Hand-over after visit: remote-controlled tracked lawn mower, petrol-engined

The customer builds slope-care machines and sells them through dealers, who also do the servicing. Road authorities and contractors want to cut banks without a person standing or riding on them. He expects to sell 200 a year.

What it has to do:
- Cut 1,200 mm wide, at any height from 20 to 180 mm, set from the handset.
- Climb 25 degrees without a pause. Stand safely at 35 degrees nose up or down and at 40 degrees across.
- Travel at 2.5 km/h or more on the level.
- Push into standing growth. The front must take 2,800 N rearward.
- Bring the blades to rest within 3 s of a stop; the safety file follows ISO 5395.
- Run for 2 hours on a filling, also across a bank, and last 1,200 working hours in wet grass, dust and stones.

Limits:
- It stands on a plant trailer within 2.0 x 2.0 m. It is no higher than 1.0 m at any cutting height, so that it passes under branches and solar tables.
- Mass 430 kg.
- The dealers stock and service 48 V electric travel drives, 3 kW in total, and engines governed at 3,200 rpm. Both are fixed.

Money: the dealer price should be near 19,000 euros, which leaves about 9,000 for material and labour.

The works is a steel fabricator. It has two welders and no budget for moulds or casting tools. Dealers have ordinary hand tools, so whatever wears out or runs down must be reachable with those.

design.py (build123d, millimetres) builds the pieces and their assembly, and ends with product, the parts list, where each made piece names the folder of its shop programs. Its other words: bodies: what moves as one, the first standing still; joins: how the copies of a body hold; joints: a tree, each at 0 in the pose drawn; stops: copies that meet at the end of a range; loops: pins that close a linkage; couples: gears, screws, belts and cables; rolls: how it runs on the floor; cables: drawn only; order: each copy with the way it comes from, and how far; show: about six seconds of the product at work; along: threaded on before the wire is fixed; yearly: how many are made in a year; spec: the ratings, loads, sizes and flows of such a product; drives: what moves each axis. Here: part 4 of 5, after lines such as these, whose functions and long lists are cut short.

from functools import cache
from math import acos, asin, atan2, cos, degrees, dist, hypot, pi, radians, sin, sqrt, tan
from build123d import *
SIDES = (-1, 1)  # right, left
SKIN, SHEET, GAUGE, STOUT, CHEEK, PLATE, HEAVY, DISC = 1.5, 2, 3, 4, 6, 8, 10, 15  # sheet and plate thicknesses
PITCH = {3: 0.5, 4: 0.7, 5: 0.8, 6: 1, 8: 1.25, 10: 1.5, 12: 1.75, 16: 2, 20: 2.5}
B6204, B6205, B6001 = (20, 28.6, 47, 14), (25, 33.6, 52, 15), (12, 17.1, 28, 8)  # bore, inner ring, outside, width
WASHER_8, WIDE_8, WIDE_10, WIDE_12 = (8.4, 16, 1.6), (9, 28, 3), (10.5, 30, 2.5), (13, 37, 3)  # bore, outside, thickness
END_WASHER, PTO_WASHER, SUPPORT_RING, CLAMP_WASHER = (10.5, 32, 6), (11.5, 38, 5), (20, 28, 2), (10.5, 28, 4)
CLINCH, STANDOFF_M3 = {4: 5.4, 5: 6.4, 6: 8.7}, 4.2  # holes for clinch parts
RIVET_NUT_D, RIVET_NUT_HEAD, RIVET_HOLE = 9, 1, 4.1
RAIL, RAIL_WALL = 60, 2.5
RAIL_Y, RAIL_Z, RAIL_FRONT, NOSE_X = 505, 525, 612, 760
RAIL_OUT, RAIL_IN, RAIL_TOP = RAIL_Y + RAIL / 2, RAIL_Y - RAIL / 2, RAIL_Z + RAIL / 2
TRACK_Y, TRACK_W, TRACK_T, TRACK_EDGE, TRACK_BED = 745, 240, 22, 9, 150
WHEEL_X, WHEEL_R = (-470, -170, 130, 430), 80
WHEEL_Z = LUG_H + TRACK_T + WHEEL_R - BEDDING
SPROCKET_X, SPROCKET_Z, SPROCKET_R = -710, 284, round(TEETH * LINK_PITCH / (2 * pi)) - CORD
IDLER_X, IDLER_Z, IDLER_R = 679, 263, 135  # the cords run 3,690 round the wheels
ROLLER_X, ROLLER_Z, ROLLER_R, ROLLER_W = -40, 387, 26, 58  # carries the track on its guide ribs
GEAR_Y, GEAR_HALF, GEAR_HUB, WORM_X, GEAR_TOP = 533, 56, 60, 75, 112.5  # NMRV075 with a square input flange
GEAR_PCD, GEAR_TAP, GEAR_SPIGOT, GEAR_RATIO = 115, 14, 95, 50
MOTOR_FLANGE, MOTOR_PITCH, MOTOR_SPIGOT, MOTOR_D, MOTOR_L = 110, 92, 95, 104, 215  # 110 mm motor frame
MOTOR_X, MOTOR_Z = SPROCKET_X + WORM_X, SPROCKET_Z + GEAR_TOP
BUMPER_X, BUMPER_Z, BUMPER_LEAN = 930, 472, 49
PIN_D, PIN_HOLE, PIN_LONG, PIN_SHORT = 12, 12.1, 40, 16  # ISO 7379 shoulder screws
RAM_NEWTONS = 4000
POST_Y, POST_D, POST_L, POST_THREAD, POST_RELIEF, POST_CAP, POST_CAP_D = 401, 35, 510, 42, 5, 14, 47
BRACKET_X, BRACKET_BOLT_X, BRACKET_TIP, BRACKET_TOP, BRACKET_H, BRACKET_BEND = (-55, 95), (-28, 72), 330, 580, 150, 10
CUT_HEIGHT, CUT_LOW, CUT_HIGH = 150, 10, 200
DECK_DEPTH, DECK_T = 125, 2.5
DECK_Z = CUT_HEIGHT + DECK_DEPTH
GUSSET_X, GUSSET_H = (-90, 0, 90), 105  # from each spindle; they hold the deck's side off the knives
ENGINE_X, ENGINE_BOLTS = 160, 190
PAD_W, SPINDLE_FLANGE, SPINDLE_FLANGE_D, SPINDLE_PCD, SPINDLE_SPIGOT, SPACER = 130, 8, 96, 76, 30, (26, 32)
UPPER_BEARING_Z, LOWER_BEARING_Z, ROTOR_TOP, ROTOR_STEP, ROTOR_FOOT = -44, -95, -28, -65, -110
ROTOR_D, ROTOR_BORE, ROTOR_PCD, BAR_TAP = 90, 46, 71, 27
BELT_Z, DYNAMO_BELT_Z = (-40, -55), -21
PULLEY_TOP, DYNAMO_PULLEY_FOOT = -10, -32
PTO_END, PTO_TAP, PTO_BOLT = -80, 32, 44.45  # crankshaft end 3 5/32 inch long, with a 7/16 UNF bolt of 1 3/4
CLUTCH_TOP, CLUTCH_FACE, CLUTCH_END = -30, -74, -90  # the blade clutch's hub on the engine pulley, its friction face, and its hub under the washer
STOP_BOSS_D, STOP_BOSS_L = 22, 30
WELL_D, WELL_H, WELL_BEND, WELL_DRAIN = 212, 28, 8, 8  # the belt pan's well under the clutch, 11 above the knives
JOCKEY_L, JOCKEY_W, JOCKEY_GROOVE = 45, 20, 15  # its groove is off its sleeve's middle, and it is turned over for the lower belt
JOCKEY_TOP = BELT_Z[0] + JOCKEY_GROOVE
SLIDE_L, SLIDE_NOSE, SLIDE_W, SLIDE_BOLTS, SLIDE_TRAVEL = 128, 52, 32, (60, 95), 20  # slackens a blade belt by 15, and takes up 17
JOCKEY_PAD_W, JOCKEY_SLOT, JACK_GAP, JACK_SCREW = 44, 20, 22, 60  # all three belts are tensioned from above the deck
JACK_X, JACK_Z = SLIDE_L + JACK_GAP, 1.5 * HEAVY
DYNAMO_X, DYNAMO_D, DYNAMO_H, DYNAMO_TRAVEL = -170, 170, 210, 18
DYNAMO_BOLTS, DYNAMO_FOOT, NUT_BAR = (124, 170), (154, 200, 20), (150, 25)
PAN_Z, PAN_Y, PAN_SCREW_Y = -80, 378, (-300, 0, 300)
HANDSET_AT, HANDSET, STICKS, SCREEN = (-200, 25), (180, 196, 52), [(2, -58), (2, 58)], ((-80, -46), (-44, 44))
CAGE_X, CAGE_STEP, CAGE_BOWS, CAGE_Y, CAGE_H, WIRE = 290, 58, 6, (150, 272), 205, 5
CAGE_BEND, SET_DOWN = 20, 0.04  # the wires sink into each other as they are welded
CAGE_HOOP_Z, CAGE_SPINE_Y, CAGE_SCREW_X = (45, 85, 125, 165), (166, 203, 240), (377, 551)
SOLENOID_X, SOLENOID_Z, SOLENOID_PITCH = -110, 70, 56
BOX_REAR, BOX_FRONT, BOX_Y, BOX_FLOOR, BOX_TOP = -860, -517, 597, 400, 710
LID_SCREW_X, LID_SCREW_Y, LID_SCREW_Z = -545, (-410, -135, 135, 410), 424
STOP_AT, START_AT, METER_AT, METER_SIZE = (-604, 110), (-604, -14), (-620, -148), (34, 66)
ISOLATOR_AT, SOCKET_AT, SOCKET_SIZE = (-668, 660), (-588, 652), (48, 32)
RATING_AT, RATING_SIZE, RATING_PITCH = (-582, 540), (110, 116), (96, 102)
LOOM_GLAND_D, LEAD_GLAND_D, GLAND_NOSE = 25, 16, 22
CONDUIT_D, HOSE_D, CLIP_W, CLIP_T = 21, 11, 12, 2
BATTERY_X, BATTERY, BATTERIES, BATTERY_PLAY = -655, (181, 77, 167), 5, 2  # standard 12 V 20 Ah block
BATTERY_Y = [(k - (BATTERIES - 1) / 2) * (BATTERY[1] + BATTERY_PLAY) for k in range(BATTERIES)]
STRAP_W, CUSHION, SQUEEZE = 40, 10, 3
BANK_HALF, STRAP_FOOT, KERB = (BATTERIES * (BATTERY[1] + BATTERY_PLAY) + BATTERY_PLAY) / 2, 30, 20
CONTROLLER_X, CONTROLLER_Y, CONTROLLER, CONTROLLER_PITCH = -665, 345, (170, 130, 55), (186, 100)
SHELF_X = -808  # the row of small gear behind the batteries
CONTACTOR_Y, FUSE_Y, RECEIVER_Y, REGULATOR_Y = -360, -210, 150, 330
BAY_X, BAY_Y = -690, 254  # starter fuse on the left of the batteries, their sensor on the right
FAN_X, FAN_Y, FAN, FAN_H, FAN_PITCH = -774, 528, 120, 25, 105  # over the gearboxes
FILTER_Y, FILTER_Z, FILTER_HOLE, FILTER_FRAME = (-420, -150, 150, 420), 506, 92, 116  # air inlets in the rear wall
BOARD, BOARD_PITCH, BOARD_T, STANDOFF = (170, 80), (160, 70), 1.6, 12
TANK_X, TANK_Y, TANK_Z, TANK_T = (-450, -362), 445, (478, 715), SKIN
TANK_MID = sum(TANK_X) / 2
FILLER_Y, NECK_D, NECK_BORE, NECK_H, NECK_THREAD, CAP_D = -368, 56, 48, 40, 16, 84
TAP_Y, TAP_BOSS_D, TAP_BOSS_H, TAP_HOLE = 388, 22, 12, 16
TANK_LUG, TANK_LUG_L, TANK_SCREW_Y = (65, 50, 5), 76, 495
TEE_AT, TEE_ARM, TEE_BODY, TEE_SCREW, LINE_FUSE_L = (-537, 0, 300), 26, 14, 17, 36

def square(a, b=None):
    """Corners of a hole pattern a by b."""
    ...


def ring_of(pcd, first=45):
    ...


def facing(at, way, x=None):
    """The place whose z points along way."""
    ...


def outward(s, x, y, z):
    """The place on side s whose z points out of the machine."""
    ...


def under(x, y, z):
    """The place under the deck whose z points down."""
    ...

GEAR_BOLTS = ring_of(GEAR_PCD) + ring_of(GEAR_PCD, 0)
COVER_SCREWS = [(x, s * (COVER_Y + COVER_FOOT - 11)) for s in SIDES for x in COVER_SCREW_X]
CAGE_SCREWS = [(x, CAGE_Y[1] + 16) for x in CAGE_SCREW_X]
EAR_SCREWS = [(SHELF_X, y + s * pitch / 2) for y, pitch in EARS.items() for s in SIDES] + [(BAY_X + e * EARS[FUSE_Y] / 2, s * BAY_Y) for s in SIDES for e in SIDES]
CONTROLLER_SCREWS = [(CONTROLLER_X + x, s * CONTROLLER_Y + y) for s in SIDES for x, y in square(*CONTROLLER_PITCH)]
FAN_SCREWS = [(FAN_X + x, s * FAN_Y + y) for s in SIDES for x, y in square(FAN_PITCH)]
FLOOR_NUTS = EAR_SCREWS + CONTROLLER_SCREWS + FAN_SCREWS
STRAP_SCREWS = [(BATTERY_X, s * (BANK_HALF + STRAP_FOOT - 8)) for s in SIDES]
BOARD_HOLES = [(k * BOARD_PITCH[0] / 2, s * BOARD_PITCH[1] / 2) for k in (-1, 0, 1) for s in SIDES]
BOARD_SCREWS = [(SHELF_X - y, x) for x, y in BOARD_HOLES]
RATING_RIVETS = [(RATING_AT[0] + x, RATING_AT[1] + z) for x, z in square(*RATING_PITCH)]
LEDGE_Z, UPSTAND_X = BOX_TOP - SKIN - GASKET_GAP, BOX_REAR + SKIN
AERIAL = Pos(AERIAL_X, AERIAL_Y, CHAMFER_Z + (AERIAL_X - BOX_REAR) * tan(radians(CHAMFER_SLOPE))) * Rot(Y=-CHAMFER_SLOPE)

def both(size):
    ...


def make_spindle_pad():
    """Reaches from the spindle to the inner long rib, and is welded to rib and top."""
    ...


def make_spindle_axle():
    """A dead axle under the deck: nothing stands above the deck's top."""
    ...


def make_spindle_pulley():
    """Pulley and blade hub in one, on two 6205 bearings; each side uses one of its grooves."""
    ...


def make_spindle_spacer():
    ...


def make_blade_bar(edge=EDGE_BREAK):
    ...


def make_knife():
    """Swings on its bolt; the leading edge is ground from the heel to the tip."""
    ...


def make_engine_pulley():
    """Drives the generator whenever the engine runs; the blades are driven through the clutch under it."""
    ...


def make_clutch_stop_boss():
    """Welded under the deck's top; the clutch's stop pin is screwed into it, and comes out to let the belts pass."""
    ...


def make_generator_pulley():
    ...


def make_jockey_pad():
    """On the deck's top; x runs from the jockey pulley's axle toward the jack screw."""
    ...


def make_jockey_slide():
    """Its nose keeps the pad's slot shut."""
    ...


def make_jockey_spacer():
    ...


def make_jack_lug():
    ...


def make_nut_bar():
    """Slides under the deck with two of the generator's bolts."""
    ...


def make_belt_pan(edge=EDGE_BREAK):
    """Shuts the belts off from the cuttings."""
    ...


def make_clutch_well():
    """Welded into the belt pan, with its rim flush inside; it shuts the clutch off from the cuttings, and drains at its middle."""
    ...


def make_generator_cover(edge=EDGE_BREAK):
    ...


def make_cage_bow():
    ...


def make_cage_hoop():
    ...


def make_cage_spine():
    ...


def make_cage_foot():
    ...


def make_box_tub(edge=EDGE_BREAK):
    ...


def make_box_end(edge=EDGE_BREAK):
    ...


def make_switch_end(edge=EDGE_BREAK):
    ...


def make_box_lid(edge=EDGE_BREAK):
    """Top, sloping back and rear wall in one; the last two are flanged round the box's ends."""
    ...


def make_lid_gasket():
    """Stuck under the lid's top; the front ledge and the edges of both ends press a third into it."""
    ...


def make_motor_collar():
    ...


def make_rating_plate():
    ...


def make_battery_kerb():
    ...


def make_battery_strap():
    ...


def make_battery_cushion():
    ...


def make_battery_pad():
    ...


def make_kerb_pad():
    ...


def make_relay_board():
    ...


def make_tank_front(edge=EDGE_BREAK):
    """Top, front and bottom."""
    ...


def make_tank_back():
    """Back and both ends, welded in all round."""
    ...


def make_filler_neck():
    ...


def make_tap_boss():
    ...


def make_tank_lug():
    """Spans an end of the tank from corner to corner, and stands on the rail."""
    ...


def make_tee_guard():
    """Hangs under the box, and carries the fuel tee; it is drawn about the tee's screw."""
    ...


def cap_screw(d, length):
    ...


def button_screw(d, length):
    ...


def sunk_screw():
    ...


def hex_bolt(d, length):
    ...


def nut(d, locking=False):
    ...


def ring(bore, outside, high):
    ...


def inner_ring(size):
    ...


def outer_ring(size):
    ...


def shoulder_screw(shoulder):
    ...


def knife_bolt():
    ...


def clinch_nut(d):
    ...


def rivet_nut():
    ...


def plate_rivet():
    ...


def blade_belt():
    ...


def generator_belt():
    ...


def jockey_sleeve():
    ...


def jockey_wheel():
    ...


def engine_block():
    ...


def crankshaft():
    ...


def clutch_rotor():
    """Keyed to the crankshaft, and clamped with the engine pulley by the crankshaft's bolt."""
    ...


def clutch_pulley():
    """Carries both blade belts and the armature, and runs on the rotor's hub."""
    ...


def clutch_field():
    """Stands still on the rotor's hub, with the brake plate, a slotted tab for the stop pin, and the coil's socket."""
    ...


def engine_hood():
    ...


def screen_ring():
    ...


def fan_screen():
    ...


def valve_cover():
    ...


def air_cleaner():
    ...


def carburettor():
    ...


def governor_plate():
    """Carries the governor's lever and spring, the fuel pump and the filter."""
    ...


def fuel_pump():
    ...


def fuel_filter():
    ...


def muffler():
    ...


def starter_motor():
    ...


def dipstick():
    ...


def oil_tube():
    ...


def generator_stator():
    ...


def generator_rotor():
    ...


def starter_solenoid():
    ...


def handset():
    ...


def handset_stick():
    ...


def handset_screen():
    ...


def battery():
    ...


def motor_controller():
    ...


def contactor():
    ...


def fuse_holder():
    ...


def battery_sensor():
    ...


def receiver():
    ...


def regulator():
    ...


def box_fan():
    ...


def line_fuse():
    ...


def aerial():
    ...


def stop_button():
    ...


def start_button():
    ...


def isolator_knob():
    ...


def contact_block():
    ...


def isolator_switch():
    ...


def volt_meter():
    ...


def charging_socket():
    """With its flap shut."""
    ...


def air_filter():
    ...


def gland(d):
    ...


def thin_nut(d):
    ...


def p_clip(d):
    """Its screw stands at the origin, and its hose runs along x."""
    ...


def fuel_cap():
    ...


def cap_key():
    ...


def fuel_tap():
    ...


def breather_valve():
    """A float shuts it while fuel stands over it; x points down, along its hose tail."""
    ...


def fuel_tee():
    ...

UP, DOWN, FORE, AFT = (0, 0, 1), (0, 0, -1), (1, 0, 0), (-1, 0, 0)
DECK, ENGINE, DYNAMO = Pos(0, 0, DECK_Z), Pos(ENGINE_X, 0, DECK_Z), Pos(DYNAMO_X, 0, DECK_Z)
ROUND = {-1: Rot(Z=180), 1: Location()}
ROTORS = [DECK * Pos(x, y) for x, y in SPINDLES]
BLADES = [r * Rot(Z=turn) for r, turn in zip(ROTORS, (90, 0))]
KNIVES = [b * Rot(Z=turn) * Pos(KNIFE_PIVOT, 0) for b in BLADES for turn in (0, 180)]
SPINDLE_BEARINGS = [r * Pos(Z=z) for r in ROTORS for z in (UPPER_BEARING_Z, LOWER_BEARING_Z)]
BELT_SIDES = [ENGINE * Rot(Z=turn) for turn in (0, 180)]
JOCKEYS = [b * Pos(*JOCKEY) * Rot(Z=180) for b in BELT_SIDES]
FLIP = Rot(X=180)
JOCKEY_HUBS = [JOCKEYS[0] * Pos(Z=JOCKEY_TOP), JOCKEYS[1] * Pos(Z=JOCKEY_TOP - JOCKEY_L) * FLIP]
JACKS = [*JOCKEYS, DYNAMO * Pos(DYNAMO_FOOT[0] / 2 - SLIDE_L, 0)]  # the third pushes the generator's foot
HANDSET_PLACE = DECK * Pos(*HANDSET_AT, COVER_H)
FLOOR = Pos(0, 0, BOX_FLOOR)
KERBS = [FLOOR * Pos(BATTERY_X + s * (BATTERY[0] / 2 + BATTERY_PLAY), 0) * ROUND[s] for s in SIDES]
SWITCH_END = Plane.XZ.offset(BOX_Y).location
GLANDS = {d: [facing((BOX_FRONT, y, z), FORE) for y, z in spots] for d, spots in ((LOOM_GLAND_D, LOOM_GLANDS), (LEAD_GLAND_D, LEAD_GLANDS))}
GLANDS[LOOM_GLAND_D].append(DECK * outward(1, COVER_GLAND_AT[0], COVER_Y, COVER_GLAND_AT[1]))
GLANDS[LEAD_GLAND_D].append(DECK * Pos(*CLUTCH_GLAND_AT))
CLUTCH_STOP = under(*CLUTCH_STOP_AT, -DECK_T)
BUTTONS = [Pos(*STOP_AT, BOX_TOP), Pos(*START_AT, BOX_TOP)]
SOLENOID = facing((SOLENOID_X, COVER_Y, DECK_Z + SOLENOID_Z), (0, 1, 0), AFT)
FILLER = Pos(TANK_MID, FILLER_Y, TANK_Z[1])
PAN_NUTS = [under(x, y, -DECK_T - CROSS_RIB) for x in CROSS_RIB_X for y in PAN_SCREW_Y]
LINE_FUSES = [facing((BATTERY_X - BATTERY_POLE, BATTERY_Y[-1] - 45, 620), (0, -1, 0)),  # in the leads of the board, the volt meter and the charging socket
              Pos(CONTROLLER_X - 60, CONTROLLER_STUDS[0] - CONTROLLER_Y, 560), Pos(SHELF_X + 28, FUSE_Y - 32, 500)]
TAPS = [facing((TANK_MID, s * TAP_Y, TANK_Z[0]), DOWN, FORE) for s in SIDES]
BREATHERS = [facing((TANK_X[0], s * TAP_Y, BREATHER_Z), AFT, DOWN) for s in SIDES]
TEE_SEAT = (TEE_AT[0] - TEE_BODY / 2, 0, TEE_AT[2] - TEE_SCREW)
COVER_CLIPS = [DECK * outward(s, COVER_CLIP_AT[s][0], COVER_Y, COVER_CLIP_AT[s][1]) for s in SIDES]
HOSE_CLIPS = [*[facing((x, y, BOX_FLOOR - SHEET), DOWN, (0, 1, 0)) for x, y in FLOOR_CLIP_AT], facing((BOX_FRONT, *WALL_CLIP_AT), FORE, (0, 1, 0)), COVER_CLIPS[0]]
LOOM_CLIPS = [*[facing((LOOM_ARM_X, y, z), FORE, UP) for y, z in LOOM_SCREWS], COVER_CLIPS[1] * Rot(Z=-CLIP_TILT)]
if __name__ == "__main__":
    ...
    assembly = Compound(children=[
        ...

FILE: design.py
        *[under(x, y, -DECK_T) * clinch_nut(6) for x, y in COVER_SCREWS + CAGE_SCREWS],  # Deck nut
        *[p * rivet_nut() for p in PAN_NUTS],  # Rivet nut
        DECK * make_belt_pan(),  # Belt pan-1
        ENGINE * Pos(Z=PAN_Z - WELL_H) * make_clutch_well(),  # Clutch well-1
        *[p * Pos(Z=RIVET_NUT_HEAD + SHEET) * button_screw(6, 16) for p in PAN_NUTS],  # Pan screw, thread lock
        # cutters
        *[r * Pos(Z=-DECK_T) * ROUND[s] * make_spindle_pad() for r, s in zip(ROTORS, SIDES)],  # Spindle pad
        *[r * make_spindle_axle() for r in ROTORS],  # Spindle axle
        *[r * Pos(x, y, -DECK_T - HEAVY - SPINDLE_FLANGE) * FLIP * hex_bolt(8, 16) for r in ROTORS for x, y in ring_of(SPINDLE_PCD)],  # Spindle bolt, thread lock
        *[p * inner_ring(B6205) for p in SPINDLE_BEARINGS],  # Spindle bearing 2RS inner ring
        *[p * outer_ring(B6205) for p in SPINDLE_BEARINGS],  # Spindle bearing 2RS outer ring
        *[r * make_spindle_spacer() for r in ROTORS],  # Spindle spacer
        *[r * make_spindle_pulley() for r in ROTORS],  # Spindle pulley
        *[r * Pos(Z=LOWER_BEARING_Z) * FLIP * ring(*END_WASHER) for r in ROTORS],  # Spindle washer
        *[r * Pos(Z=LOWER_BEARING_Z - END_WASHER[2]) * FLIP * hex_bolt(10, 25) for r in ROTORS],  # Spindle end bolt, thread lock
        *[b * Pos(Z=ROTOR_FOOT) * make_blade_bar() for b in BLADES],  # Blade bar
        *[r * Pos(x, y, ROTOR_FOOT - PLATE) * FLIP * sunk_screw() for r in ROTORS for x, y in ring_of(ROTOR_PCD)],  # Bar screw, thread lock
        *[k * Pos(Z=-DECK_DEPTH) * make_knife() for k in KNIVES],  # Knife

        *[k * Pos(Z=-DECK_DEPTH) * FLIP * knife_bolt() for k in KNIVES],  # Knife bolt
        *[k * Pos(Z=ROTOR_FOOT) * nut(12, True) for k in KNIVES],  # Knife nut
        *[b * Pos(Z=z) * blade_belt() for b, z in zip(BELT_SIDES, BELT_Z)],  # Blade belt
        *[j * make_jockey_pad() for j in JOCKEYS],  # Jockey pad
        *[j * Pos(JACK_X, 0) * make_jack_lug() for j in JACKS],  # Jack lug
        *[j * Pos(Z=HEAVY) * make_jockey_slide() for j in JOCKEYS],  # Jockey slide
        *[j * Pos(x, 0, 2 * HEAVY) * ring(*WASHER_8) for j in JOCKEYS for x in SLIDE_BOLTS],  # Slide washer
        *[j * Pos(x, 0, 2 * HEAVY + WASHER_8[2]) * hex_bolt(8, 20) for j in JOCKEYS for x in SLIDE_BOLTS],  # Slide bolt, nylon patch
        *[j * facing((SLIDE_L + JACK_SCREW, 0, JACK_Z), FORE, (0, 1, 0)) * hex_bolt(8, JACK_SCREW) for j in JACKS],  # Jack screw
        *[j * facing((JACK_X + PLATE, 0, JACK_Z), FORE, (0, 1, 0)) * nut(8) for j in JACKS],  # Jack nut
        *[j * Pos(Z=(HEAVY + JOCKEY_TOP) / 2) * make_jockey_spacer() for j in JOCKEYS],  # Jockey spacer
        *[j * jockey_sleeve() for j in JOCKEY_HUBS],  # Jockey sleeve
        *[j * jockey_wheel() for j in JOCKEY_HUBS],  # Jockey pulley
        *[j * Pos(Z=JOCKEY_TOP - JOCKEY_L) * FLIP * hex_bolt(10, 90) for j in JOCKEYS],  # Jockey bolt, thread lock
        # engine and generator
        ENGINE * engine_block(),  # Engine-1
        ENGINE * crankshaft(),  # Crankshaft-1
        ENGINE * engine_hood(),  # Engine hood-1
        ENGINE * screen_ring(),  # Screen ring-1
        ENGINE * fan_screen(),  # Fan screen-1
        ENGINE * valve_cover(),  # Valve cover-1
        ENGINE * air_cleaner(),  # Air cleaner-1
        ENGINE * carburettor(),  # Carburettor-1
        ENGINE * governor_plate(),  # Governor plate-1
        ENGINE * fuel_pump(),  # Fuel pump-1
        ENGINE * fuel_filter(),  # Fuel filter-1
        ENGINE * muffler(),  # Muffler-1
        ENGINE * starter_motor(),  # Starter-1
        ENGINE * oil_tube(),  # Oil tube-1
        ENGINE * dipstick(),  # Dipstick-1
        *[under(ENGINE_X + x, y, -DECK_T) * ring(*WIDE_10) for x, y in square(ENGINE_BOLTS)],  # Engine washer
        *[under(ENGINE_X + x, y, -DECK_T - WIDE_10[2]) * hex_bolt(10, 25) for x, y in square(ENGINE_BOLTS)],  # Engine bolt, thread lock
        ENGINE * make_engine_pulley(),  # Engine pulley-1
        ENGINE * clutch_rotor(),  # Clutch rotor-1
        ENGINE * clutch_pulley(),  # Clutch pulley-1
        ENGINE * clutch_field(),  # Clutch field-1
        CLUTCH_STOP * make_clutch_stop_boss(),  # Clutch stop boss-1
        CLUTCH_STOP * Pos(Z=STOP_BOSS_L + PIN_LONG) * shoulder_screw(PIN_LONG),  # Clutch stop pin, thread lock-1
        under(ENGINE_X, 0, CLUTCH_END) * ring(*PTO_WASHER),  # Crankshaft washer-1
        under(ENGINE_X, 0, CLUTCH_END - PTO_WASHER[2]) * hex_bolt(11.1, PTO_BOLT),  # Crankshaft bolt-1
        DYNAMO * generator_stator(),  # Generator stator-1
        DYNAMO * generator_rotor(),  # Generator rotor-1
        *[DYNAMO * Pos(0, y, -DECK_T) * make_nut_bar() for y in both(DYNAMO_BOLTS[1])],  # Nut bar
        *[DYNAMO * Pos(x, y, DYNAMO_FOOT[2]) * ring(*WASHER_8) for x, y in square(*DYNAMO_BOLTS)],  # Generator washer
        *[DYNAMO * Pos(x, y, DYNAMO_FOOT[2] + WASHER_8[2]) * hex_bolt(8, 35) for x, y in square(*DYNAMO_BOLTS)],  # Generator bolt, nylon patch
        DYNAMO * make_generator_pulley(),  # Generator pulley-1
        under(DYNAMO_X, 0, DYNAMO_PULLEY_FOOT) * ring(*WIDE_8),  # Pulley washer-1
        under(DYNAMO_X, 0, DYNAMO_PULLEY_FOOT - WIDE_8[2]) * hex_bolt(8, 20),  # Pulley bolt, thread lock-1
        ENGINE * Pos(Z=DYNAMO_BELT_Z) * generator_belt(),  # Generator belt-1
        DECK * make_generator_cover(),  # Generator cover-1
        *[DECK * Pos(x, y, SKIN) * button_screw(6, 12) for x, y in COVER_SCREWS],  # Cover screw, thread lock
        *[c * Pos(Z=-SKIN) * FLIP * clinch_nut(5) for c in COVER_CLIPS],  # Cover nut
        SOLENOID * starter_solenoid(),  # Starter solenoid-1
        *[SOLENOID * Pos(s * SOLENOID_PITCH / 2, 0, 2) * button_screw(4, 8) for s in SIDES],  # Solenoid screw, thread lock
        *[SOLENOID * Pos(s * SOLENOID_PITCH / 2, 0, -SKIN) * FLIP * clinch_nut(4) for s in SIDES],  # Solenoid nut
        DECK * make_cage_foot(),  # Cage foot-1
        *[DECK * facing((CAGE_X + k * CAGE_STEP, 0, 0), FORE, (0, 1, 0)) * make_cage_bow() for k in range(CAGE_BOWS)],  # Cage bow
        *[DECK * Pos(CAGE_X, 0, z) * make_cage_hoop() for z in CAGE_HOOP_Z],  # Cage hoop
        *[DECK * Pos(CAGE_X, y, CAGE_H + WIRE - SET_DOWN) * make_cage_spine() for y in CAGE_SPINE_Y],  # Cage spine
        *[DECK * Pos(x, y, GAUGE) * button_screw(6, 12) for x, y in CAGE_SCREWS],  # Cage screw, thread lock
        HANDSET_PLACE * handset(),  # Handset-1
        *[HANDSET_PLACE * Pos(x, y, HANDSET[2]) * handset_stick() for x, y in STICKS],  # Handset stick
        HANDSET_PLACE * handset_screen(),  # Handset screen-1
        # control box
        Location() * make_box_tub(),  # Box tub-1
        Pos(0, SHEET / 2 - BOX_Y) * make_switch_end(),  # Switch end-1
        Pos(0, BOX_Y - SHEET / 2) * make_box_end(),  # Box end-1
        Location() * make_box_lid(),  # Box lid-1
        Pos(0, 0, BOX_TOP - SKIN) * make_lid_gasket(),  # Lid gasket-1
        *[facing((BOX_REAR, y, FILTER_Z), AFT, (0, -1, 0)) * air_filter() for y in FILTER_Y],  # Air filter
        *[FLOOR * Pos(MOTOR_X, s * GEAR_Y) * make_motor_collar() for s in SIDES],  # Motor collar
        *[p * clinch_nut(5) for p in [facing((LID_SCREW_X, y, LEDGE_Z - SHEET), DOWN) for y in LID_SCREW_Y] + [facing((UPSTAND_X + SHEET, y, LID_SCREW_Z), FORE) for y in LID_SCREW_Y] + [facing((x, y, BOX_FLOOR - SHEET), DOWN) for x, y in STRAP_SCREWS] + [c * Pos(Z=-SHEET) * FLIP for c in HOSE_CLIPS[:3]]],  # Clinch nut
        *[FLOOR * Pos(x, y, -SHEET) * FLIP * clinch_nut(4) for x, y in FLOOR_NUTS],  # Floor nut
        *[p * button_screw(5, 10) for p in [Pos(LID_SCREW_X, y, BOX_TOP) for y in LID_SCREW_Y] + [facing((BOX_REAR, y, LID_SCREW_Z), AFT) for y in LID_SCREW_Y]],  # Lid screw, thread lock
        Pos(RATING_AT[0], -BOX_Y, RATING_AT[1]) * make_rating_plate(),  # Rating plate-1
        *[SWITCH_END * Pos(x, z, SKIN) * plate_rivet() for x, z in RATING_RIVETS],  # Plate rivet
        *[FLOOR * Pos(BATTERY_X, y) * battery() for y in BATTERY_Y],  # Battery
        *[k * make_battery_kerb() for k in KERBS],  # Battery kerb
        *[k * facing((0, 0, KERB / 2), AFT, (0, 1, 0)) * make_kerb_pad() for k in KERBS],  # Kerb pad
        *[FLOOR * outward(s, BATTERY_X, s * y + BATTERY[1] / 2, BATTERY[2] / 2) * make_battery_pad() for s, y in [(-1, y) for y in BATTERY_Y] + [(1, BATTERY_Y[-1])]],  # Battery pad
        FLOOR * Pos(BATTERY_X, 0) * make_battery_strap(),  # Battery strap-1
        FLOOR * Pos(BATTERY_X, 0, BATTERY[2] - SQUEEZE) * make_battery_cushion(),  # Battery cushion-1
        *[FLOOR * Pos(x, y, SHEET) * button_screw(5, 10) for x, y in STRAP_SCREWS],  # Strap screw, thread lock
        *[FLOOR * Pos(CONTROLLER_X, s * CONTROLLER_Y) * motor_controller() for s in SIDES],  # Motor controller
        FLOOR * Pos(SHELF_X, CONTACTOR_Y) * contactor(),  # Contactor-1
        FLOOR * Pos(SHELF_X, FUSE_Y) * fuse_holder(),  # Main fuse-1
        FLOOR * Pos(SHELF_X, RECEIVER_Y) * receiver(),  # Receiver-1
        FLOOR * Pos(SHELF_X, REGULATOR_Y) * regulator(),  # Charge regulator-1
        FLOOR * Pos(BAY_X, BAY_Y) * Rot(Z=90) * fuse_holder(),  # Starter fuse-1
        FLOOR * Pos(BAY_X, -BAY_Y) * Rot(Z=90) * battery_sensor(),  # Battery sensor-1
        *[FLOOR * Pos(x, y, 3) * button_screw(4, 8) for x, y in EAR_SCREWS + CONTROLLER_SCREWS],  # Gear screw, nylon patch
        *[FLOOR * Pos(FAN_X, s * FAN_Y) * box_fan() for s in SIDES],  # Box fan
        *[FLOOR * Pos(x, y, FAN_H) * button_screw(4, 30) for x, y in FAN_SCREWS],  # Fan screw, thread lock
        LINE_FUSES[0] * line_fuse(),  # Supply fuse-1
        LINE_FUSES[1] * line_fuse(),  # Meter fuse-1
        LINE_FUSES[2] * line_fuse(),  # Charging fuse-1
        *[FLOOR * Pos(x, y, -SHEET) * ring(3, STANDOFF_M3, STANDOFF) for x, y in BOARD_SCREWS],  # Standoff
        FLOOR * Pos(SHELF_X, 0, STANDOFF - SHEET) * Rot(Z=90) * make_relay_board(),  # Relay board-1
        *[FLOOR * Pos(x, y, STANDOFF - SHEET + BOARD_T) * button_screw(3, 8) for x, y in BOARD_SCREWS],  # Board screw, thread lock
        AERIAL * aerial(),  # Aerial-1
        AERIAL * Pos(Z=-SKIN) * FLIP * thin_nut(10),  # Aerial nut-1
        BUTTONS[0] * stop_button(),  # Emergency stop button-1
        BUTTONS[1] * start_button(),  # Power button-1
        BUTTONS[0] * Pos(Z=-SKIN) * FLIP * contact_block(),  # Stop contacts-1
        BUTTONS[1] * Pos(Z=-SKIN) * FLIP * contact_block(),  # Power contacts-1
        SWITCH_END * Pos(*ISOLATOR_AT) * isolator_knob(),  # Isolator knob-1
        SWITCH_END * Pos(*ISOLATOR_AT, -SHEET) * FLIP * isolator_switch(),  # Isolator switch-1
        Pos(*METER_AT, BOX_TOP) * volt_meter(),  # Volt meter-1
        SWITCH_END * Pos(*SOCKET_AT) * charging_socket(),  # Charging socket-1
        *[g * gland(LOOM_GLAND_D) for g in GLANDS[LOOM_GLAND_D]],  # Loom gland
        *[g * Pos(Z=-wall) * FLIP * thin_nut(LOOM_GLAND_D) for g, wall in zip(GLANDS[LOOM_GLAND_D], (SHEET, SHEET, SKIN))],  # Loom gland nut
        *[g * gland(LEAD_GLAND_D) for g in GLANDS[LEAD_GLAND_D]],  # Lead gland
        *[g * Pos(Z=-wall) * FLIP * thin_nut(LEAD_GLAND_D) for g, wall in zip(GLANDS[LEAD_GLAND_D], (SHEET, SHEET, DECK_T))],  # Lead gland nut
        *[c * p_clip(CONDUIT_D) for c in LOOM_CLIPS],  # Loom clip
        *[c * p_clip(HOSE_D) for c in HOSE_CLIPS],  # Hose clip
        *[c * Pos(Z=CLIP_T) * button_screw(5, 10) for c in (*LOOM_CLIPS, *HOSE_CLIPS, facing(TEE_SEAT, FORE))],  # Clip screw, thread lock
        # fuel tank
        Location() * make_tank_front(),  # Tank front-1
        Location() * make_tank_back(),  # Tank back-1
        FILLER * make_filler_neck(),  # Filler neck-1
        FILLER * Pos(Z=NECK_H) * fuel_cap(),  # Fuel cap-1
        FILLER * Pos(Z=NECK_H) * Rot(Z=60) * cap_key(),  # Cap key-1
        *[t * make_tap_boss() for t in TAPS + BREATHERS],  # Tap boss
        *[t * Pos(Z=TAP_BOSS_H) * fuel_tap() for t in TAPS],  # Fuel tap
        *[t * Pos(Z=TAP_BOSS_H) * breather_valve() for t in BREATHERS],  # Breather valve
        Pos(TEE_SEAT) * make_tee_guard(),  # Tee guard-1
        Pos(TEE_AT) * fuel_tee(),  # Fuel tee-1
        *[Pos(TANK_MID, s * TANK_Y, RAIL_TOP) * Rot(Z=90 * s) * make_tank_lug() for s in SIDES],  # Tank lug
        *[Pos(TANK_MID, s * TANK_SCREW_Y, RAIL_TOP + TANK_LUG[2]) * ring(*CLAMP_WASHER) for s in SIDES],  # Tank washer
        *[Pos(TANK_MID, s * TANK_SCREW_Y, RAIL_TOP + TANK_LUG[2] + CLAMP_WASHER[2]) * cap_screw(10, 90) for s in SIDES],  # Tank screw
        *[facing((TANK_MID, s * TANK_SCREW_Y, RAIL_Z - RAIL / 2), DOWN, (0, 1, 0)) * nut(10, True) for s in SIDES],  # Tank nut
    ])


# ---------------------------------------------------------------- pieces
S235, S355, DC01, C45 = "mild steel S235", "structural steel S355", "steel DC01", "steel C45"
BLACK, ZINC, BRIGHT, CAST, PLASTIC = "#26282c paint", "zinc steel", "chrome", "aluminium", "black plastic"


def made(material, finish, *names):
    return {name: {"folder": name.lower().replace(" ", "_"), "material": material, "finish": finish} for name in names}


def standard(size, *names, finish=ZINC):
    return {name: {"bought": size, "finish": finish} for name in names}


def thread(male, d, start, end, pitch=None):
    start, end = [p if isinstance(p, tuple) else (0, 0, p) for p in (start, end)]
    return {"male": male, "d": d, "pitch": pitch or PITCH[d], "from": list(start), "to": list(end)}


def unit(sold_as, **parts):
    """A bought unit; each of its parts has a finish, a material, a mass in grams and its threads."""
    return {name.replace("_", " "): {"bought": sold_as, "finish": finish, "material": material, "grams": grams, **({"threads": threads} if threads else {})}
            for name, (finish, material, grams, *threads) in parts.items()}


def washers(sold_as, grams, *names):
    return {name: {"bought": sold_as, "finish": ZINC, "material": "steel", "grams": grams} for name in names}


CONTACTS = (PLASTIC, "PA6-GF30", 35, thread(False, 22, 0, 17, 1.5))
PIECES = {
    **made(S355, BLACK, "Rail", "Corner tube", "Nose tube", "Leg", "Track beam", "Beam web", "Motor plate", "Bearing arm", "Pivot boss", "Outer upright", "Inner upright", "Bumper wing", "Bumper hoop",
           "Bumper brace", "Fork stem", "Sprocket", "Sprocket hub", "Guide bracket", "Post foot", "Deck top", "Hose guard", "Blade bar", "Box tub", "Switch end", "Box end",
           "Deck side", "Side gusset", "Tension sleeve"),
    **made(S235, BLACK, "Rear tube", "Rail sleeve", "Loom arm", "Roller stand", "Clamp pad", "Tension lug", "Plate strut", "Upright pad", "Upright sole", "Push plate", "Bumper stay",
           "Wheel hub", "Idler hub", "Idler wheel", "Fork cheek", "Fork web", "Stem cap", "Bell crank", "Crank hub", "Drop link", "Coupling bar", "Bar horn", "Deck rim", "Cross rib", "Long rib",
           "Deck lug", "Skirt strip", "Spindle pad", "Jockey pad", "Jack lug", "Cage foot", "Cage bow", "Cage hoop", "Cage spine", "Battery kerb", "Filler neck", "Tap boss", "Tank lug", "Tee guard",
           "Wheel dish"),
    **made(DC01, BLACK, "Generator cover", "Box lid", "Battery strap", "Tank front", "Tank back"),
    **made(S235, ZINC, "Top roller", "Wheel spacer", "Post cap", "Spindle spacer", "Jockey slide", "Jockey spacer", "Nut bar", "Upper guide", "Lower guide"),
    **made("phosphor bronze", "bronze", "Guide liner"),
    **made(C45, ZINC, "Wheel axle", "Idler axle", "Roller axle", "Spindle axle", "Spindle pulley", "Engine pulley", "Generator pulley"),
    **made("alloy steel 42CrMo4", ZINC, "Drive shaft"),  # bar that is sold quenched and tempered
    **made("hardened shaft steel", BRIGHT, "Guide post"),
    **made("wear steel 450 HB", BLACK, "Knife"),
    **made("rubber", "black rubber", "Skirt", "Motor collar"),
    **made("foam", "black rubber", "Battery cushion", "Battery pad", "Kerb pad", "Lid gasket"),  # closed-cell EPDM
    **made("aluminium 5052-H32", "#74777e paint", "Rating plate"),
    **made("aluminium 5052-H32", BLACK, "Belt pan"),
    **made("FR4", "green", "Relay board"),
    **made("aluminium 5052-H32", BLACK, "Clutch well"),
    **made(S235, BLACK, "Clutch stop boss"),
    **standard("BEARING 6204", "Wheel bearing 2RS inner ring", "Wheel bearing 2RS outer ring", finish="steel"),
    **standard("BEARING 6001", "Roller bearing 2RS inner ring", "Roller bearing 2RS outer ring", finish="steel"),
    **standard("BEARING 6205", "Spindle bearing 2RS inner ring", "Spindle bearing 2RS outer ring", finish="steel"),
    **standard("ISO4762 M10x25", "Axle screw, thread lock"),
    **standard("ISO4762 M10x30", "Foot screw"),
    **standard("ISO4762 M6x16", "Roller screw, thread lock", "Lower guide screw, thread lock"),
    **standard("ISO4762 M6x10", "Upper guide screw, thread lock"),
    **standard("ISO4762 M8x20", "Motor screw, thread lock"),
    **standard("ISO4762 M10x90", "Tank screw"),
    **standard("ISO4762 M10x80", "Bracket screw"),
    **standard("ISO4762 M12x120", "Pivot screw"),
    **standard("ISO4017 M8x16", "Spindle bolt, thread lock"),
    **standard("ISO4017 M8x20", "Slide bolt, nylon patch", "Shaft bolt, thread lock", "Gearbox bolt, thread lock", "Pulley bolt, thread lock"),
    **standard("ISO4017 M8x35", "Generator bolt, nylon patch"),
    **standard("ISO4017 M8x60", "Jack screw"),
    **standard("ISO4017 M10x25", "Spindle end bolt, thread lock", "Engine bolt, thread lock"),
    **standard("ISO10642 M10x25", "Bar screw, thread lock"),
    **standard("ISO4017 M10x30", "Clamp screw", finish="blackened steel"),
    **standard("ISO4017 M10x35", "Bearing bolt"),
    **standard("ISO4017 M10x90", "Jockey bolt, thread lock"),
    **standard("ISO7380 M3x8", "Board screw, thread lock"),
    **standard("ISO7380 M4x8", "Solenoid screw, thread lock", "Gear screw, nylon patch"),  # liquid thread lock would crack the receiver's ABS ears
    **standard("ISO7380 M4x30", "Fan screw, thread lock"),
    **standard("RIVET 4x3.5", "Plate rivet", finish=CAST),
    **standard("ISO7380 M5x10", "Lid screw, thread lock", "Strap screw, thread lock", "Clip screw, thread lock"),
    **standard("ISO7380 M6x12", "Cover screw, thread lock", "Cage screw, thread lock"),
    **standard("ISO7380 M6x16", "Skirt screw", "Pan screw, thread lock"),
    **standard("ISO4017 M16x110", "Tension screw", finish="blackened steel"),
    **standard("ISO4032 M16", "Tension nut", finish="blackened steel"),
    **standard("ISO4032 M10", "Clamp nut", finish="blackened steel"),
    **standard("ISO4032 M8", "Jack nut"),
    **standard("ISO4035 M10", "Aerial nut"),
    **standard("ISO7040 M6", "Skirt nut"),
    **standard("ISO7040 M10", "Bearing nut", "Long pin nut", "Short pin nut", "Foot nut", "Bracket nut", "Tank nut"),
    **standard("ISO7040 M12", "Pivot nut", "Knife nut"),
    **standard("ISO7040 M20", "Post nut"),
    **standard("ISO7089 M8", "Slide washer", "Generator washer"),
    **standard("CLINCH M4", "Floor nut", "Solenoid nut"),
    **standard("CLINCH M5", "Clinch nut", "Cover nut"),
    **standard("CLINCH M6", "Deck nut"),
    **unit("blind rivet nut M6, flat head", Rivet_nut=(ZINC, "steel", 4, thread(False, 6, RIVET_NUT_HEAD, -11))),
    **washers("DIN 988 support ring 20 x 28 x 2", 5, "Idler ring"),
    **standard("STANDOFF M3x12", "Standoff"),
    **washers("DIN 440 wide washer 9 x 28 x 3", 13, "Shaft washer", "Pulley washer"),
    **washers("DIN 9021 wide washer 10.5 x 30 x 2.5", 12, "Axle washer", "Engine washer"),
    **washers("DIN 6340 hardened clamp washer 10.5 x 28 x 4", 17, "Foot washer", "Tank washer"),
    **washers("hardened shaft end washer 10.5 x 32 x 6", 34, "Spindle washer"),
    **washers("DIN 9021 wide washer 13 x 37 x 3", 22, "Pivot washer"),
    **washers("crankshaft washer 11.5 x 38 x 5", 40, "Crankshaft washer"),
    **unit("hexagon bolt 7/16-20 UNF x 1 3/4, thread lock", Crankshaft_bolt=(ZINC, "steel", 45, thread(True, 11.1, 0, -PTO_BOLT, 1.27))),
    **unit("DIN 6885 parallel key 8 x 7 x 63", Shaft_key=("steel", "steel", 27)),
    **unit("ISO 7379 shoulder screw 12 x 40, M10", Long_pin=(ZINC, "steel", 61, thread(True, 10, -PIN_LONG, -PIN_LONG - 16))),
    **unit("ISO 7379 shoulder screw 12 x 16, M10", Short_pin=(ZINC, "steel", 40, thread(True, 10, -PIN_SHORT, -PIN_SHORT - 16))),
    **unit("rotary mower shoulder bolt 18 x 7, M12", Knife_bolt=(ZINC, "steel", 56, thread(True, 12, -7, -32))),
    **unit("wrapped bronze bush 20 x 23 x 25 with grease pockets", Crank_bush=("bronze", "bronze", 21)),
    **unit("rubber track 240 x 90 x 41, steel cords and links", Track=("#3c4046 rubber", "rubber", 29700)),
    **unit("V-belt XPA 1060", Blade_belt=("black rubber", "rubber", 117)),
    **unit("V-belt XPA 957", Generator_belt=("black rubber", "rubber", 105)),
    **unit("pressed steel V-groove idler pulley 96 mm on a sealed ball bearing", Jockey_sleeve=(ZINC, "steel", 90), Jockey_pulley=(ZINC, "steel", 340)),
    **unit("self-aligning flange ball bearing UCF205", Flange_bearing_housing=(BLACK, "cast iron", 600), Flange_bearing_insert=("steel", "steel", 200)),
    **unit("worm gearbox NMRV075 50:1, sealed ball bearings",
           Gearbox_case=(CAST, CAST, 5300, *[thread(False, 8, (x, s * GEAR_HALF, z), (x, s * (GEAR_HALF - GEAR_TAP), z)) for s in SIDES for x, z in GEAR_BOLTS],
                         *[thread(False, 8, (WORM_X + x, y, GEAR_TOP), (WORM_X + x, y, GEAR_TOP - 12)) for x, y in square(MOTOR_PITCH)]),
           Worm_wheel=("bronze", "bronze", 2700), Worm=("steel", "steel", 1000)),
    **unit("brushless motor 48 V 1.5 kW 3000 rpm 4.8 N m with Hall encoder and 5 N m spring brake", Track_motor_stator=(BLACK, CAST, 5200), Track_motor_rotor=("steel", "steel", 2300)),
    **unit(f"linear actuator 12 V 60 W {RAM_NEWTONS} N, self-locking lead screw, limit switches and Hall encoder",
           Actuator_case=("#2c2e33 paint", CAST, 2200), Actuator_tube=("#dfe2e8 paint", CAST, 380), Actuator_wiper=(PLASTIC, "PA6", 30), Actuator_rod=("#dfe2e8 paint", CAST, 620)),
    **unit("petrol engine 608 cc 12 kW 3200 rpm, vertical shaft, governor, automatic choke, fuel shut-off solenoid, 12 V electric start and 10 A charging coil with regulator and fuse",
           Engine=("#9aa0a6 paint", CAST, 17500, *[thread(False, 10, (x, y, 0), (x, y, 26)) for x, y in square(ENGINE_BOLTS)]),
           Crankshaft=("blackened steel", "steel", 13500, thread(False, 11.1, PTO_END, PTO_END + PTO_TAP, 1.27)),
           Engine_hood=("#454b54 plastic", "PA6-GF30", 1500), Screen_ring=("#e2645a plastic", "PA6", 110), Fan_screen=("#8c8f93 plastic", "PA6", 140), Valve_cover=(CAST, CAST, 350),
           Air_cleaner=("#24262a plastic", "PP", 700), Carburettor=(CAST, CAST, 550), Governor_plate=("#8fb0b8 paint", "steel", 900),
           Fuel_pump=(PLASTIC, "PA6", 90), Fuel_filter=("#3f8f9c plastic", "PA6", 60), Muffler=("blackened steel", "steel", 2200),
           Starter=("#6d7178 paint", "steel", 2100), Oil_tube=(PLASTIC, "PA6", 80), Dipstick=("#f0d23c plastic", "PA6", 30)),
    **unit("electromagnetic PTO clutch-brake 12 V 48 W, clutch 110 N m, spring-applied brake 12 N m, 1 inch bore, two A grooves, sealed ball bearings",
           Clutch_field=(ZINC, "steel", 1800), Clutch_rotor=(ZINC, "steel", 1200), Clutch_pulley=(ZINC, "steel", 1700)),
    **unit("permanent-magnet generator 56 V 3 kW 4000 rpm",
           Generator_stator=(BLACK, CAST, 6400),
           Generator_rotor=("steel", "steel", 3100, thread(False, 8, DYNAMO_PULLEY_FOOT + 1, DYNAMO_PULLEY_FOOT + 23))),
    **unit("starter solenoid 12 V 150 A with terminal boots", Starter_solenoid=("brass", "steel", 220)),
    **unit("radio handset 2.4 GHz, two sticks, with four AA cells", Handset=("#d9e4ee plastic", "ABS", 520), Handset_stick=("#30343a plastic", "ABS", 20), Handset_screen=("#78868c plastic", "PC", 10)),
    **unit("sealed lead-acid battery 12 V 20 Ah", Battery=(PLASTIC, "ABS", 5900)),
    **unit("brushless motor controller 48 V 80 A peak with brake output and fan", Motor_controller=(CAST, CAST, 1200)),
    **unit("contactor 200 A, 12 V coil", Contactor=(PLASTIC, "PA6-GF30", 430)),
    **unit("ANL fuse 125 A 80 V in holder", Main_fuse=(PLASTIC, "PA6-GF30", 120)),
    **unit("ANL fuse 150 A 32 V in holder", Starter_fuse=(PLASTIC, "PA6-GF30", 120)),

    **unit("battery sensor: 200 A shunt and thermistor", Battery_sensor=(PLASTIC, "PA6-GF30", 130)),
    **unit("in-line fuse 10 A 80 V in holder", Charging_fuse=(PLASTIC, "PA6", 9)),
    **unit("in-line fuse 25 A in holder", Supply_fuse=(PLASTIC, "PA6", 9)),
    **unit("in-line fuse 1 A 80 V in holder", Meter_fuse=(PLASTIC, "PA6", 9)),
    **unit("axial fan 120 x 25, 12 V 3 W, IP55", Box_fan=(PLASTIC, "PBT-GF30", 150)),
    **unit("snap-in louvre with filter mat and gasket, cut-out 92 x 92, IP54", Air_filter=(PLASTIC, "ABS", 80)),
    **unit("radio receiver 2.4 GHz, 6 channels, fail-safe, 5 V", Receiver=(PLASTIC, "ABS", 25)),
    **unit("rectifier and charge regulator 56 V 60 A with battery current limit and temperature compensation", Charge_regulator=(CAST, CAST, 700)),
    **unit("puck aerial 2.4 GHz, IP67", Aerial=(PLASTIC, "ABS", 30, thread(True, 10, 0, -12))),
    **unit("emergency stop button 22 mm, latching, 10 A", Emergency_stop_button=("#d8232f plastic", "PC", 30, thread(True, 22, 0, -16, 1.5)), Stop_contacts=CONTACTS),
    **unit("push button switch 22 mm, latching, 10 A", Power_button=("#d8232f plastic", "PC", 25, thread(True, 22, 0, -16, 1.5)), Power_contacts=CONTACTS),
    **unit("battery isolator switch, three poles, 60 V 150 A, IP65", Isolator_knob=("#d8232f plastic", "PC", 35, thread(True, 22, 0, -16, 1.5)), Isolator_switch=(PLASTIC, "PA6-GF30", 340, thread(False, 22, 0, 17, 1.5))),
    **unit("snap-in panel volt meter 48 V with gasket, IP65", Volt_meter=("#6b6e70 plastic", "ABS", 30)),
    **unit("snap-in charging socket 60 V 10 A with flap, IP54", Charging_socket=(PLASTIC, "ABS", 30)),
    **unit("cable gland M25 for 21 mm conduit, with sealing insert", Loom_gland=(PLASTIC, "PA6", 16, thread(True, LOOM_GLAND_D, 0, -10, 1.5))),
    **unit("gland nut M25", Loom_gland_nut=(PLASTIC, "PA6", 3, thread(False, LOOM_GLAND_D, 0, 5, 1.5))),
    **unit("cable gland M16", Lead_gland=(PLASTIC, "PA6", 8, thread(True, LEAD_GLAND_D, 0, -10, 1.5))),
    **unit("gland nut M16", Lead_gland_nut=(PLASTIC, "PA6", 2, thread(False, LEAD_GLAND_D, 0, 5, 1.5))),
    **unit("rubber-lined P-clip 21", Loom_clip=(PLASTIC, "steel", 12)),
    **unit("rubber-lined P-clip 11", Hose_clip=(PLASTIC, "steel", 7)),
    **unit("rope loop 12 mm", Tow_loop=("#2bb0c4 plastic", "PA6", 25)),
    **unit("sealed locking fuel cap M56 x 2 with key", Fuel_cap=("#22b4d6 plastic", "PA6", 110, thread(False, NECK_D, 0, -14, 2)), Cap_key=(PLASTIC, "PA6", 15)),
    **unit("fuel tap M10 with bonded seal and 8 mm hose tail", Fuel_tap=("blackened steel", "zinc", 55, thread(True, 10, 0, -11))),
    **unit("roll-over breather valve M10 with float, bonded seal and 6 mm hose tail", Breather_valve=("blackened steel", "zinc", 60, thread(True, 10, 0, -11))),
    **unit("brass hose tee 8 mm with fixing lug", Fuel_tee=("brass", "brass", 45)),
}
PIECES["Clutch stop pin, thread lock"] = dict(PIECES["Long pin"])
PIECES["Guide post"]["threads"] = [thread(True, 20, s * (POST_L / 2 + POST_THREAD), s * (POST_L / 2 + POST_RELIEF)) for s in SIDES]


# ---------------------------------------------------------------- bodies, joins, joints and the order of assembly
def copies(piece, count, group=0):
    """The copies of a piece that belong to one of several like groups."""
    return [f"{piece}-{group * count + k + 1}" for k in range(count)]


def copy(piece, k=0):
    return f"{piece}-{k + 1}"


def put(what, way=None, travel=None, **more):
    step = {"put": [what] if isinstance(what, str) else list(what), **more}
    return {**step, "from": [round(v, 4) for v in way], "travel": travel} if way else step


def led(what, *moves):
    """Comes in by several straight moves, given from its place outward."""
    return put(what, path=[[round(v, 3) for v in move] for move in moves])


def group(name, steps, way, travel):
    return [{"group": name, "steps": steps}, put("@" + name, way, travel)]


def hinge(name, on, at, axis, moves=None, **more):
    JOINTS.append({"name": name, "type": "hinge", "on": on, "moves": moves or name, "at": [round(v, 4) for v in at], "axis": list(axis), **more})


def join(how, first, *others):
    JOINS.extend([first, other, how] for other in others)


def bearing(kind, k):
    return [copy(f"{kind} bearing 2RS inner ring", k), copy(f"{kind} bearing 2RS outer ring", k)]


def wheel_steps(hub, axle, kind, k, way, more=(), spacers=()):
    """A hub with its axle and two bearings, which are pressed into the hub, the first of them on the side that way points to."""
    back = [-v for v in way]
    for j in (2 * k, 2 * k + 1):
        join("press", hub, bearing(kind, j)[1])
    return [put(hub), *more, put(bearing(kind, 2 * k), way, 80), put(axle, back, 200), put(bearing(kind, 2 * k + 1), back, 80), *[put(c, end, 40) for c, end in zip(spacers, (way, back))]]


BODIES, JOINS, JOINTS, LOOPS, COUPLES, STOPS, DRIVES = {"frame": []}, [], [], [], [], [], []
HANDS = list(enumerate(zip(SIDES, ("right", "left"))))
LEFT, RIGHT = (0, 1, 0), (0, -1, 0)
BUMPER_FACE = (cos(radians(BUMPER_LEAN)), 0, sin(radians(BUMPER_LEAN)))
BUMPER_UP = (-BUMPER_FACE[2], 0, BUMPER_FACE[0])

# The chassis is MIG welded in a jig, then powder coated.
ORDER = [put("Nose tube-1")]
for i, (s, hand) in HANDS:
    out, rail, beam, sleeves = (0, s, 0), copy("Rail", i), copy("Track beam", i), copies("Rail sleeve", 3, i)
    ORDER += [put(copy("Corner tube", i), UP, 100), put(rail, UP, 100), put(copies("Pivot boss", 2, i) + sleeves[:2], out, 100), put(sleeves[2], UP, 100),
              put(copy("Inner upright", i), UP, 60), put([copy("Upright pad", i), copy("Upright sole", i)], out, 60),
              put(copy("Outer upright", i), out, 60), put(copies("Leg", 2, i), out, 100), put(beam, DOWN, 60), put(copy("Bearing arm", i), AFT, 150), put([copy("Plate strut", i), *copies("Beam web", 2, i)], DOWN, 200),
              put([copy(p, i) for p in ("Roller stand", "Tension sleeve")], out, 200), put([copy("Tension lug", i), copy("Clamp pad", i)], UP, 400), put(copy("Motor plate", i), (0, -s, 0), 60)]
    join("weld", copy("Corner tube", i), "Nose tube-1", rail)
    join("weld", rail, "Rear tube-1", "Box tub-1", *copies("Pivot boss", 2, i), *sleeves, *copies("Leg", 2, i), copy("Inner upright", i), copy("Upright pad", i), copy("Upright sole", i))
    join("weld", copy("Outer upright", i), copy("Upright pad", i), copy("Upright sole", i))
    join("weld", copy("Inner upright", i), copy("Upright sole", i))
    join("weld", copy("Tension sleeve", i), copy("Tension lug", i), copy("Clamp pad", i))
    join("weld", beam, *copies("Leg", 2, i), *copies("Beam web", 2, i), *[copy(p, i) for p in ("Bearing arm", "Plate strut", "Roller stand", "Tension lug", "Tension sleeve")])
    join("weld", copy("Motor plate", i), copy("Plate strut", i), "Box tub-1")
    join("weld", copy("Bumper stay", i), "Nose tube-1", copy("Bumper wing", i), "Push plate-1")
join("weld", "Box tub-1", "Switch end-1", "Box end-1", *copies("Battery kerb", 2), "Tee guard-1")
join("weld", "Bumper hoop-1", *copies("Bumper wing", 2), "Bumper brace-1")
join("weld", *copies("Bumper wing", 2))
join("weld", "Push plate-1", *copies("Bumper wing", 2), "Bumper hoop-1")
join("weld", "Rail-2", "Loom arm-1")
CLINCH_NUTS, FLOOR_PARTS = copies("Clinch nut", 13), copies("Floor nut", len(FLOOR_NUTS)) + copies("Standoff", len(BOARD_HOLES))
join("press", "Box tub-1", *CLINCH_NUTS, *FLOOR_PARTS)
ORDER += [put("Rear tube-1", UP, 100), put("Loom arm-1", UP, 100),
          *group("box", [put("Box tub-1"), put(CLINCH_NUTS[:4] + CLINCH_NUTS[8:10] + FLOOR_PARTS, DOWN, 20), put(CLINCH_NUTS[4:8], FORE, 20), put(CLINCH_NUTS[10:12], UP, 20), put(CLINCH_NUTS[12], AFT, 20),
                         led(copies("Battery kerb", 2), (0, 0, 60), (-400, 0, 0)), put("Switch end-1", RIGHT, 50), put("Box end-1", LEFT, 50), put("Tee guard-1", DOWN, 30)], AFT, 500),
          *group("bumper", [put("Bumper hoop-1"), put("Bumper brace-1", [-v for v in BUMPER_UP], 400), put("Bumper wing-1", RIGHT, 520), put("Bumper wing-2", LEFT, 520),
                            led(copies("Bumper stay", 2), Vector(BUMPER_UP) * 25, Vector(BUMPER_FACE) * -200), put("Push plate-1", BUMPER_FACE, 60)], FORE, 200)]

# Wheels and track drives
for i, (s, hand) in HANDS:
    out, inn, track = (0, s, 0), (0, -s, 0), f"{hand} track"
    hinge(track, "frame", (SPROCKET_X, s * TRACK_Y, SPROCKET_Z), LEFT, f"{hand} sprocket")
    hinge(f"{hand} motor rotor", "frame", (MOTOR_X, s * GEAR_Y, MOTOR_Z), UP)
    BODIES[f"{hand} sprocket"] = [copy(p, i) for p in ("Sprocket", "Sprocket hub", "Drive shaft", "Flange bearing insert", "Worm wheel", "Shaft washer", "Shaft bolt, thread lock")] + copies("Shaft key", 2, i)
    BODIES[f"{hand} motor rotor"] = [copy("Track motor rotor", i), copy("Worm", i)]
    COUPLES.append({"follows": f"{hand} motor rotor", "drive": track, "ratio": GEAR_RATIO, "between": [copy("Worm", i), copy("Worm wheel", i)], "unit": True})
    # 4.8 N m x 50 x 0.75 at the sprocket climbs 30 degrees without a pause; 3,200 rpm on the 56 V rail gives 3.1 km/h. At 60 A both tracks pull 4,650 N.
    # The machine rears at 46 degrees nose up, so its limits are 40 degrees up or down a bank, and 45 across it.
    DRIVES.append({"joint": track, "by": [copy("Track motor stator", i), copy("Track motor rotor", i)], "rated": 180, "peak": 300, "speed": 384, "brake": True})

    def runs_in_track(name, at, rim, parts):
        BODIES[name] = parts
        hinge(name, "frame", at, LEFT)
        COUPLES.append({"follows": name, "drive": track, "between": [rim, copy("Sprocket", i)], "belt": copy("Track", i)})

    for w, x in enumerate(WHEEL_X):
        k = i * len(WHEEL_X) + w
        hub_k, dishes = copy("Wheel hub", k), copies("Wheel dish", 2, k)
        join("weld", hub_k, *dishes)  # MIG fillets all round, on both faces of each dish
        runs_in_track(f"{hand} road wheel {w + 1}", (x, s * TRACK_Y, WHEEL_Z), dishes[0], [hub_k, *dishes, *copies("Wheel bearing 2RS outer ring", 2, k)])
        ORDER += group(f"road wheel {k + 1}", wheel_steps(hub_k, copy("Wheel axle", k), "Wheel", k, LEFT, [put(dishes[0], LEFT, 60), put(dishes[1], RIGHT, 60)], copies("Wheel spacer", 2, k)), DOWN, 200)
        for j, way in ((2 * k, LEFT), (2 * k + 1, RIGHT)):
            ORDER += [put(copy("Axle washer", j), way, 20), put(copy("Axle screw, thread lock", j), way, 40)]

    k = 2 * len(WHEEL_X) + i
    join("weld", copy("Idler hub", i), copy("Idler wheel", i))
    join("weld", copy("Fork web", i), copy("Fork stem", i), *copies("Fork cheek", 2, i))
    join("weld", copy("Fork stem", i), copy("Stem cap", i))
    runs_in_track(f"{hand} idler", (IDLER_X, s * TRACK_Y, IDLER_Z), copy("Idler wheel", i), [copy("Idler hub", i), copy("Idler wheel", i), *copies("Wheel bearing 2RS outer ring", 2, k)])
    idler = group(f"{hand} idler", wheel_steps(copy("Idler hub", i), copy("Idler axle", i), "Wheel", k, out, [put(copy("Idler wheel", i), inn, 60)], copies("Idler ring", 2, i)), FORE, 200)
    fork = [put(copy("Fork web", i)), put(copy("Fork stem", i), AFT, 30), put(copy("Stem cap", i), AFT, 30), put(copies("Fork cheek", 2, i), FORE, 60), put("@" + idler[0]["group"], FORE, 200)]
    fork += [step for j, way in ((2 * k, out), (2 * k + 1, inn)) for step in (put(copy("Axle washer", j), way, 20), put(copy("Axle screw, thread lock", j), way, 40))]
    # The tension screw slides the fork out; the clamp screws then hold it fast to the frame, flat on the beam.
    ORDER += [idler[0], put(copy("Tension nut", i), out, 130), put(copy("Tension screw", i), AFT, 115), *group(f"{hand} fork", fork, FORE, 400),
              put(copies("Clamp nut", 2, i), UP, 30), put(copies("Clamp screw", 2, i), UP, 40)]

    runs_in_track(f"{hand} top roller", (ROLLER_X, s * TRACK_Y, ROLLER_Z), copy("Top roller", i), [copy("Top roller", i), *copies("Roller bearing 2RS outer ring", 2, i)])
    ORDER += [*group(f"{hand} top roller", wheel_steps(copy("Top roller", i), copy("Roller axle", i), "Roller", i, out), UP, 100), put(copy("Roller screw, thread lock", 2 * i), out, 30), put(copy("Roller screw, thread lock", 2 * i + 1), inn, 30)]

    # The outer bearing's bolts are tightened last, where the shaft turns free.
    join("weld", copy("Sprocket", i), copy("Sprocket hub", i))
    join("glue", "Box tub-1", copy("Motor collar", i))
    ORDER += [put([copy("Flange bearing housing", i), copy("Flange bearing insert", i)], inn, 60), put(copies("Bearing bolt", 4, i), out, 50), put(copies("Bearing nut", 4, i), inn, 30),
              *group(f"{hand} sprocket", [put(copy("Sprocket hub", i)), put(copy("Sprocket", i), out, 80)], AFT, 300),
              *group(f"{hand} shaft", [put(copy("Drive shaft", i)), put(copies("Shaft key", 2, i), FORE, 20)], inn, 360),
              put([copy(p, i) for p in ("Gearbox case", "Worm wheel", "Worm")], inn, 160),
              *[put(copies("Gearbox bolt, thread lock", len(GEAR_BOLTS), i)[set_of], out, 30) for set_of in (slice(4), slice(4, 8, 2), slice(5, 8, 2))],
              put(copy("Shaft washer", i), out, 20), put(copy("Shaft bolt, thread lock", i), out, 40), put(copy("Motor collar", i), UP, 330),
              put([copy("Track motor stator", i), copy("Track motor rotor", i)], UP, 380), put(copies("Motor screw, thread lock", 4, i), UP, 330)]

# The deck is welded, coated and fitted out on a bench.
ENGINE_PARTS = [copy(p) for p in ("Engine", "Crankshaft", "Engine hood", "Screen ring", "Fan screen", "Valve cover", "Air cleaner", "Carburettor", "Governor plate", "Fuel pump", "Fuel filter", "Muffler", "Starter", "Oil tube", "Dipstick")]
HANDSET_PARTS = ["Handset-1", "Handset screen-1", *copies("Handset stick", 2)]
UNDERSIDE = [c for p, count in (("Deck rim", 2), ("Deck side", 2), ("Cross rib", 2), ("Long rib", 4), ("Spindle pad", 2), ("Side gusset", 6)) for c in copies(p, count)]
TOPSIDE = [*copies("Deck lug", 4), "Hose guard-1", *copies("Jockey pad", 2)]
for i, rib in enumerate(copies("Cross rib", 2)):
    join("weld", rib, *copies("Long rib", 4))
    join("weld", copy("Deck rim", i), *copies("Deck side", 2))  # corner seams, MIG, over their whole height
    join("weld", copy("Spindle pad", i), copy("Long rib", i))
    join("weld", copy("Jockey pad", i), copy("Jack lug", i))
    for plate in (copy("Deck side", i), copy("Long rib", 2 + i)):
        join("weld", plate, *copies("Side gusset", len(GUSSET_X), i))
    join("crimp", rib, *copies("Rivet nut", len(PAN_SCREW_Y), i))
join("press", "Deck top-1", *copies("Deck nut", 6))
join("press", "Generator cover-1", *copies("Solenoid nut", 2), *copies("Cover nut", 2))
join("weld", "Deck top-1", *UNDERSIDE, *TOPSIDE, *copies("Jack lug", 3), "Clutch stop boss-1")
join("weld", "Belt pan-1", "Clutch well-1")  # TIG, all round from below
join("weld", "Cage foot-1", *copies("Cage bow", CAGE_BOWS))
for wire in copies("Cage hoop", len(CAGE_HOOP_Z)) + copies("Cage spine", len(CAGE_SPINE_Y)):  # resistance welded at the crossings
    join("weld", wire, *copies("Cage bow", CAGE_BOWS))
join("rests", "Handset-1", "Generator cover-1")  # laid there while the mower is parked; it runs on its own cells
CAGE = {"group": "cage", "steps": [put("Cage foot-1"), put(copies("Cage bow", CAGE_BOWS), UP, 30), put(copies("Cage hoop", len(CAGE_HOOP_Z)), LEFT, 260), put(copies("Cage spine", len(CAGE_SPINE_Y)), UP, 30)]}
BENCH = [put("Deck top-1"), put(copies("Deck nut", 6), DOWN, 20), put("Clutch stop boss-1", DOWN, 40), *[put(UNDERSIDE[k:k + 2], DOWN, 150) for k in range(0, len(UNDERSIDE), 2)], put(TOPSIDE, UP, 40), put(copies("Jack lug", 3), UP, 40),
         put(copies("Rivet nut", 6), DOWN, 100), put("Lead gland-3", UP, 40), put("Lead gland nut-3", DOWN, 130), put("@right post", UP, 60), put("@left post", UP, 60),
         put(copies("Foot washer", 4), UP, 20), put(copies("Foot screw", 4), UP, 40), put(copies("Foot nut", 4), DOWN, 130),
         put(copies("Jockey slide", 2), UP, 30), put(copies("Slide washer", 4), UP, 20), put(copies("Slide bolt, nylon patch", 4), UP, 30), put(copies("Jack nut", 3), UP, 30),
         put("Jack screw-1", AFT, JACK_SCREW + 10), put(["Jack screw-2", "Jack screw-3"], FORE, JACK_SCREW + 10),
         put(ENGINE_PARTS, UP, 600), put(copies("Engine washer", 4), DOWN, 130), put(copies("Engine bolt, thread lock", 4), DOWN, 160),
         put(["Generator stator-1", "Generator rotor-1"], UP, 600), put(copies("Nut bar", 2), DOWN, 130), put(copies("Generator washer", 4), UP, 220), put(copies("Generator bolt, nylon patch", 4), UP, 240),
         put(["Engine pulley-1", "Generator pulley-1"], DOWN, 130), put("Generator belt-1", in_place="wound"), put(["Clutch rotor-1", "Clutch pulley-1", "Clutch field-1"], DOWN, 130),
         put(["Crankshaft washer-1", "Pulley washer-1"], DOWN, 130), put(["Crankshaft bolt-1", "Pulley bolt, thread lock-1"], DOWN, 130),
         put(copies("Spindle axle", 2), DOWN, 130), put(copies("Spindle bolt, thread lock", 8), DOWN, 130)]
ASIDE = [CAGE, {"group": "cover", "steps": [put("Generator cover-1"), put([*copies("Solenoid nut", 2), "Cover nut-2"], RIGHT, 20), put("Cover nut-1", LEFT, 20),
                                            put("Loom gland-3", LEFT, 30), put("Loom gland nut-3", RIGHT, 30)]},
         {"group": "pan", "steps": [put("Belt pan-1"), put("Clutch well-1", DOWN, 20)]},
         *[{"group": f"{hand} post", "steps": [put(copy("Post foot", i)), put(copy("Guide post", i), UP, 60), put(copy("Post nut", 2 * i), DOWN, 50)]} for i, (_, hand) in HANDS]]
JOINTS.append({"name": "deck", "type": "slide", "on": "frame", "moves": "deck", "at": [0, POST_Y, BRACKET_TOP], "axis": list(UP), "range": [CUT_LOW - CUT_HEIGHT, CUT_HIGH - CUT_HEIGHT]})
hinge("engine", "deck", (ENGINE_X, 0, DECK_Z), DOWN, "crankshaft")
hinge("generator", "deck", (DYNAMO_X, 0, DECK_Z), DOWN)
BODIES["crankshaft"] = ["Crankshaft-1", "Engine pulley-1", "Clutch rotor-1", "Clutch pulley-1", "Crankshaft washer-1", "Crankshaft bolt-1"]
BODIES["generator"] = ["Generator rotor-1", "Generator pulley-1", "Pulley washer-1", "Pulley bolt, thread lock-1"]
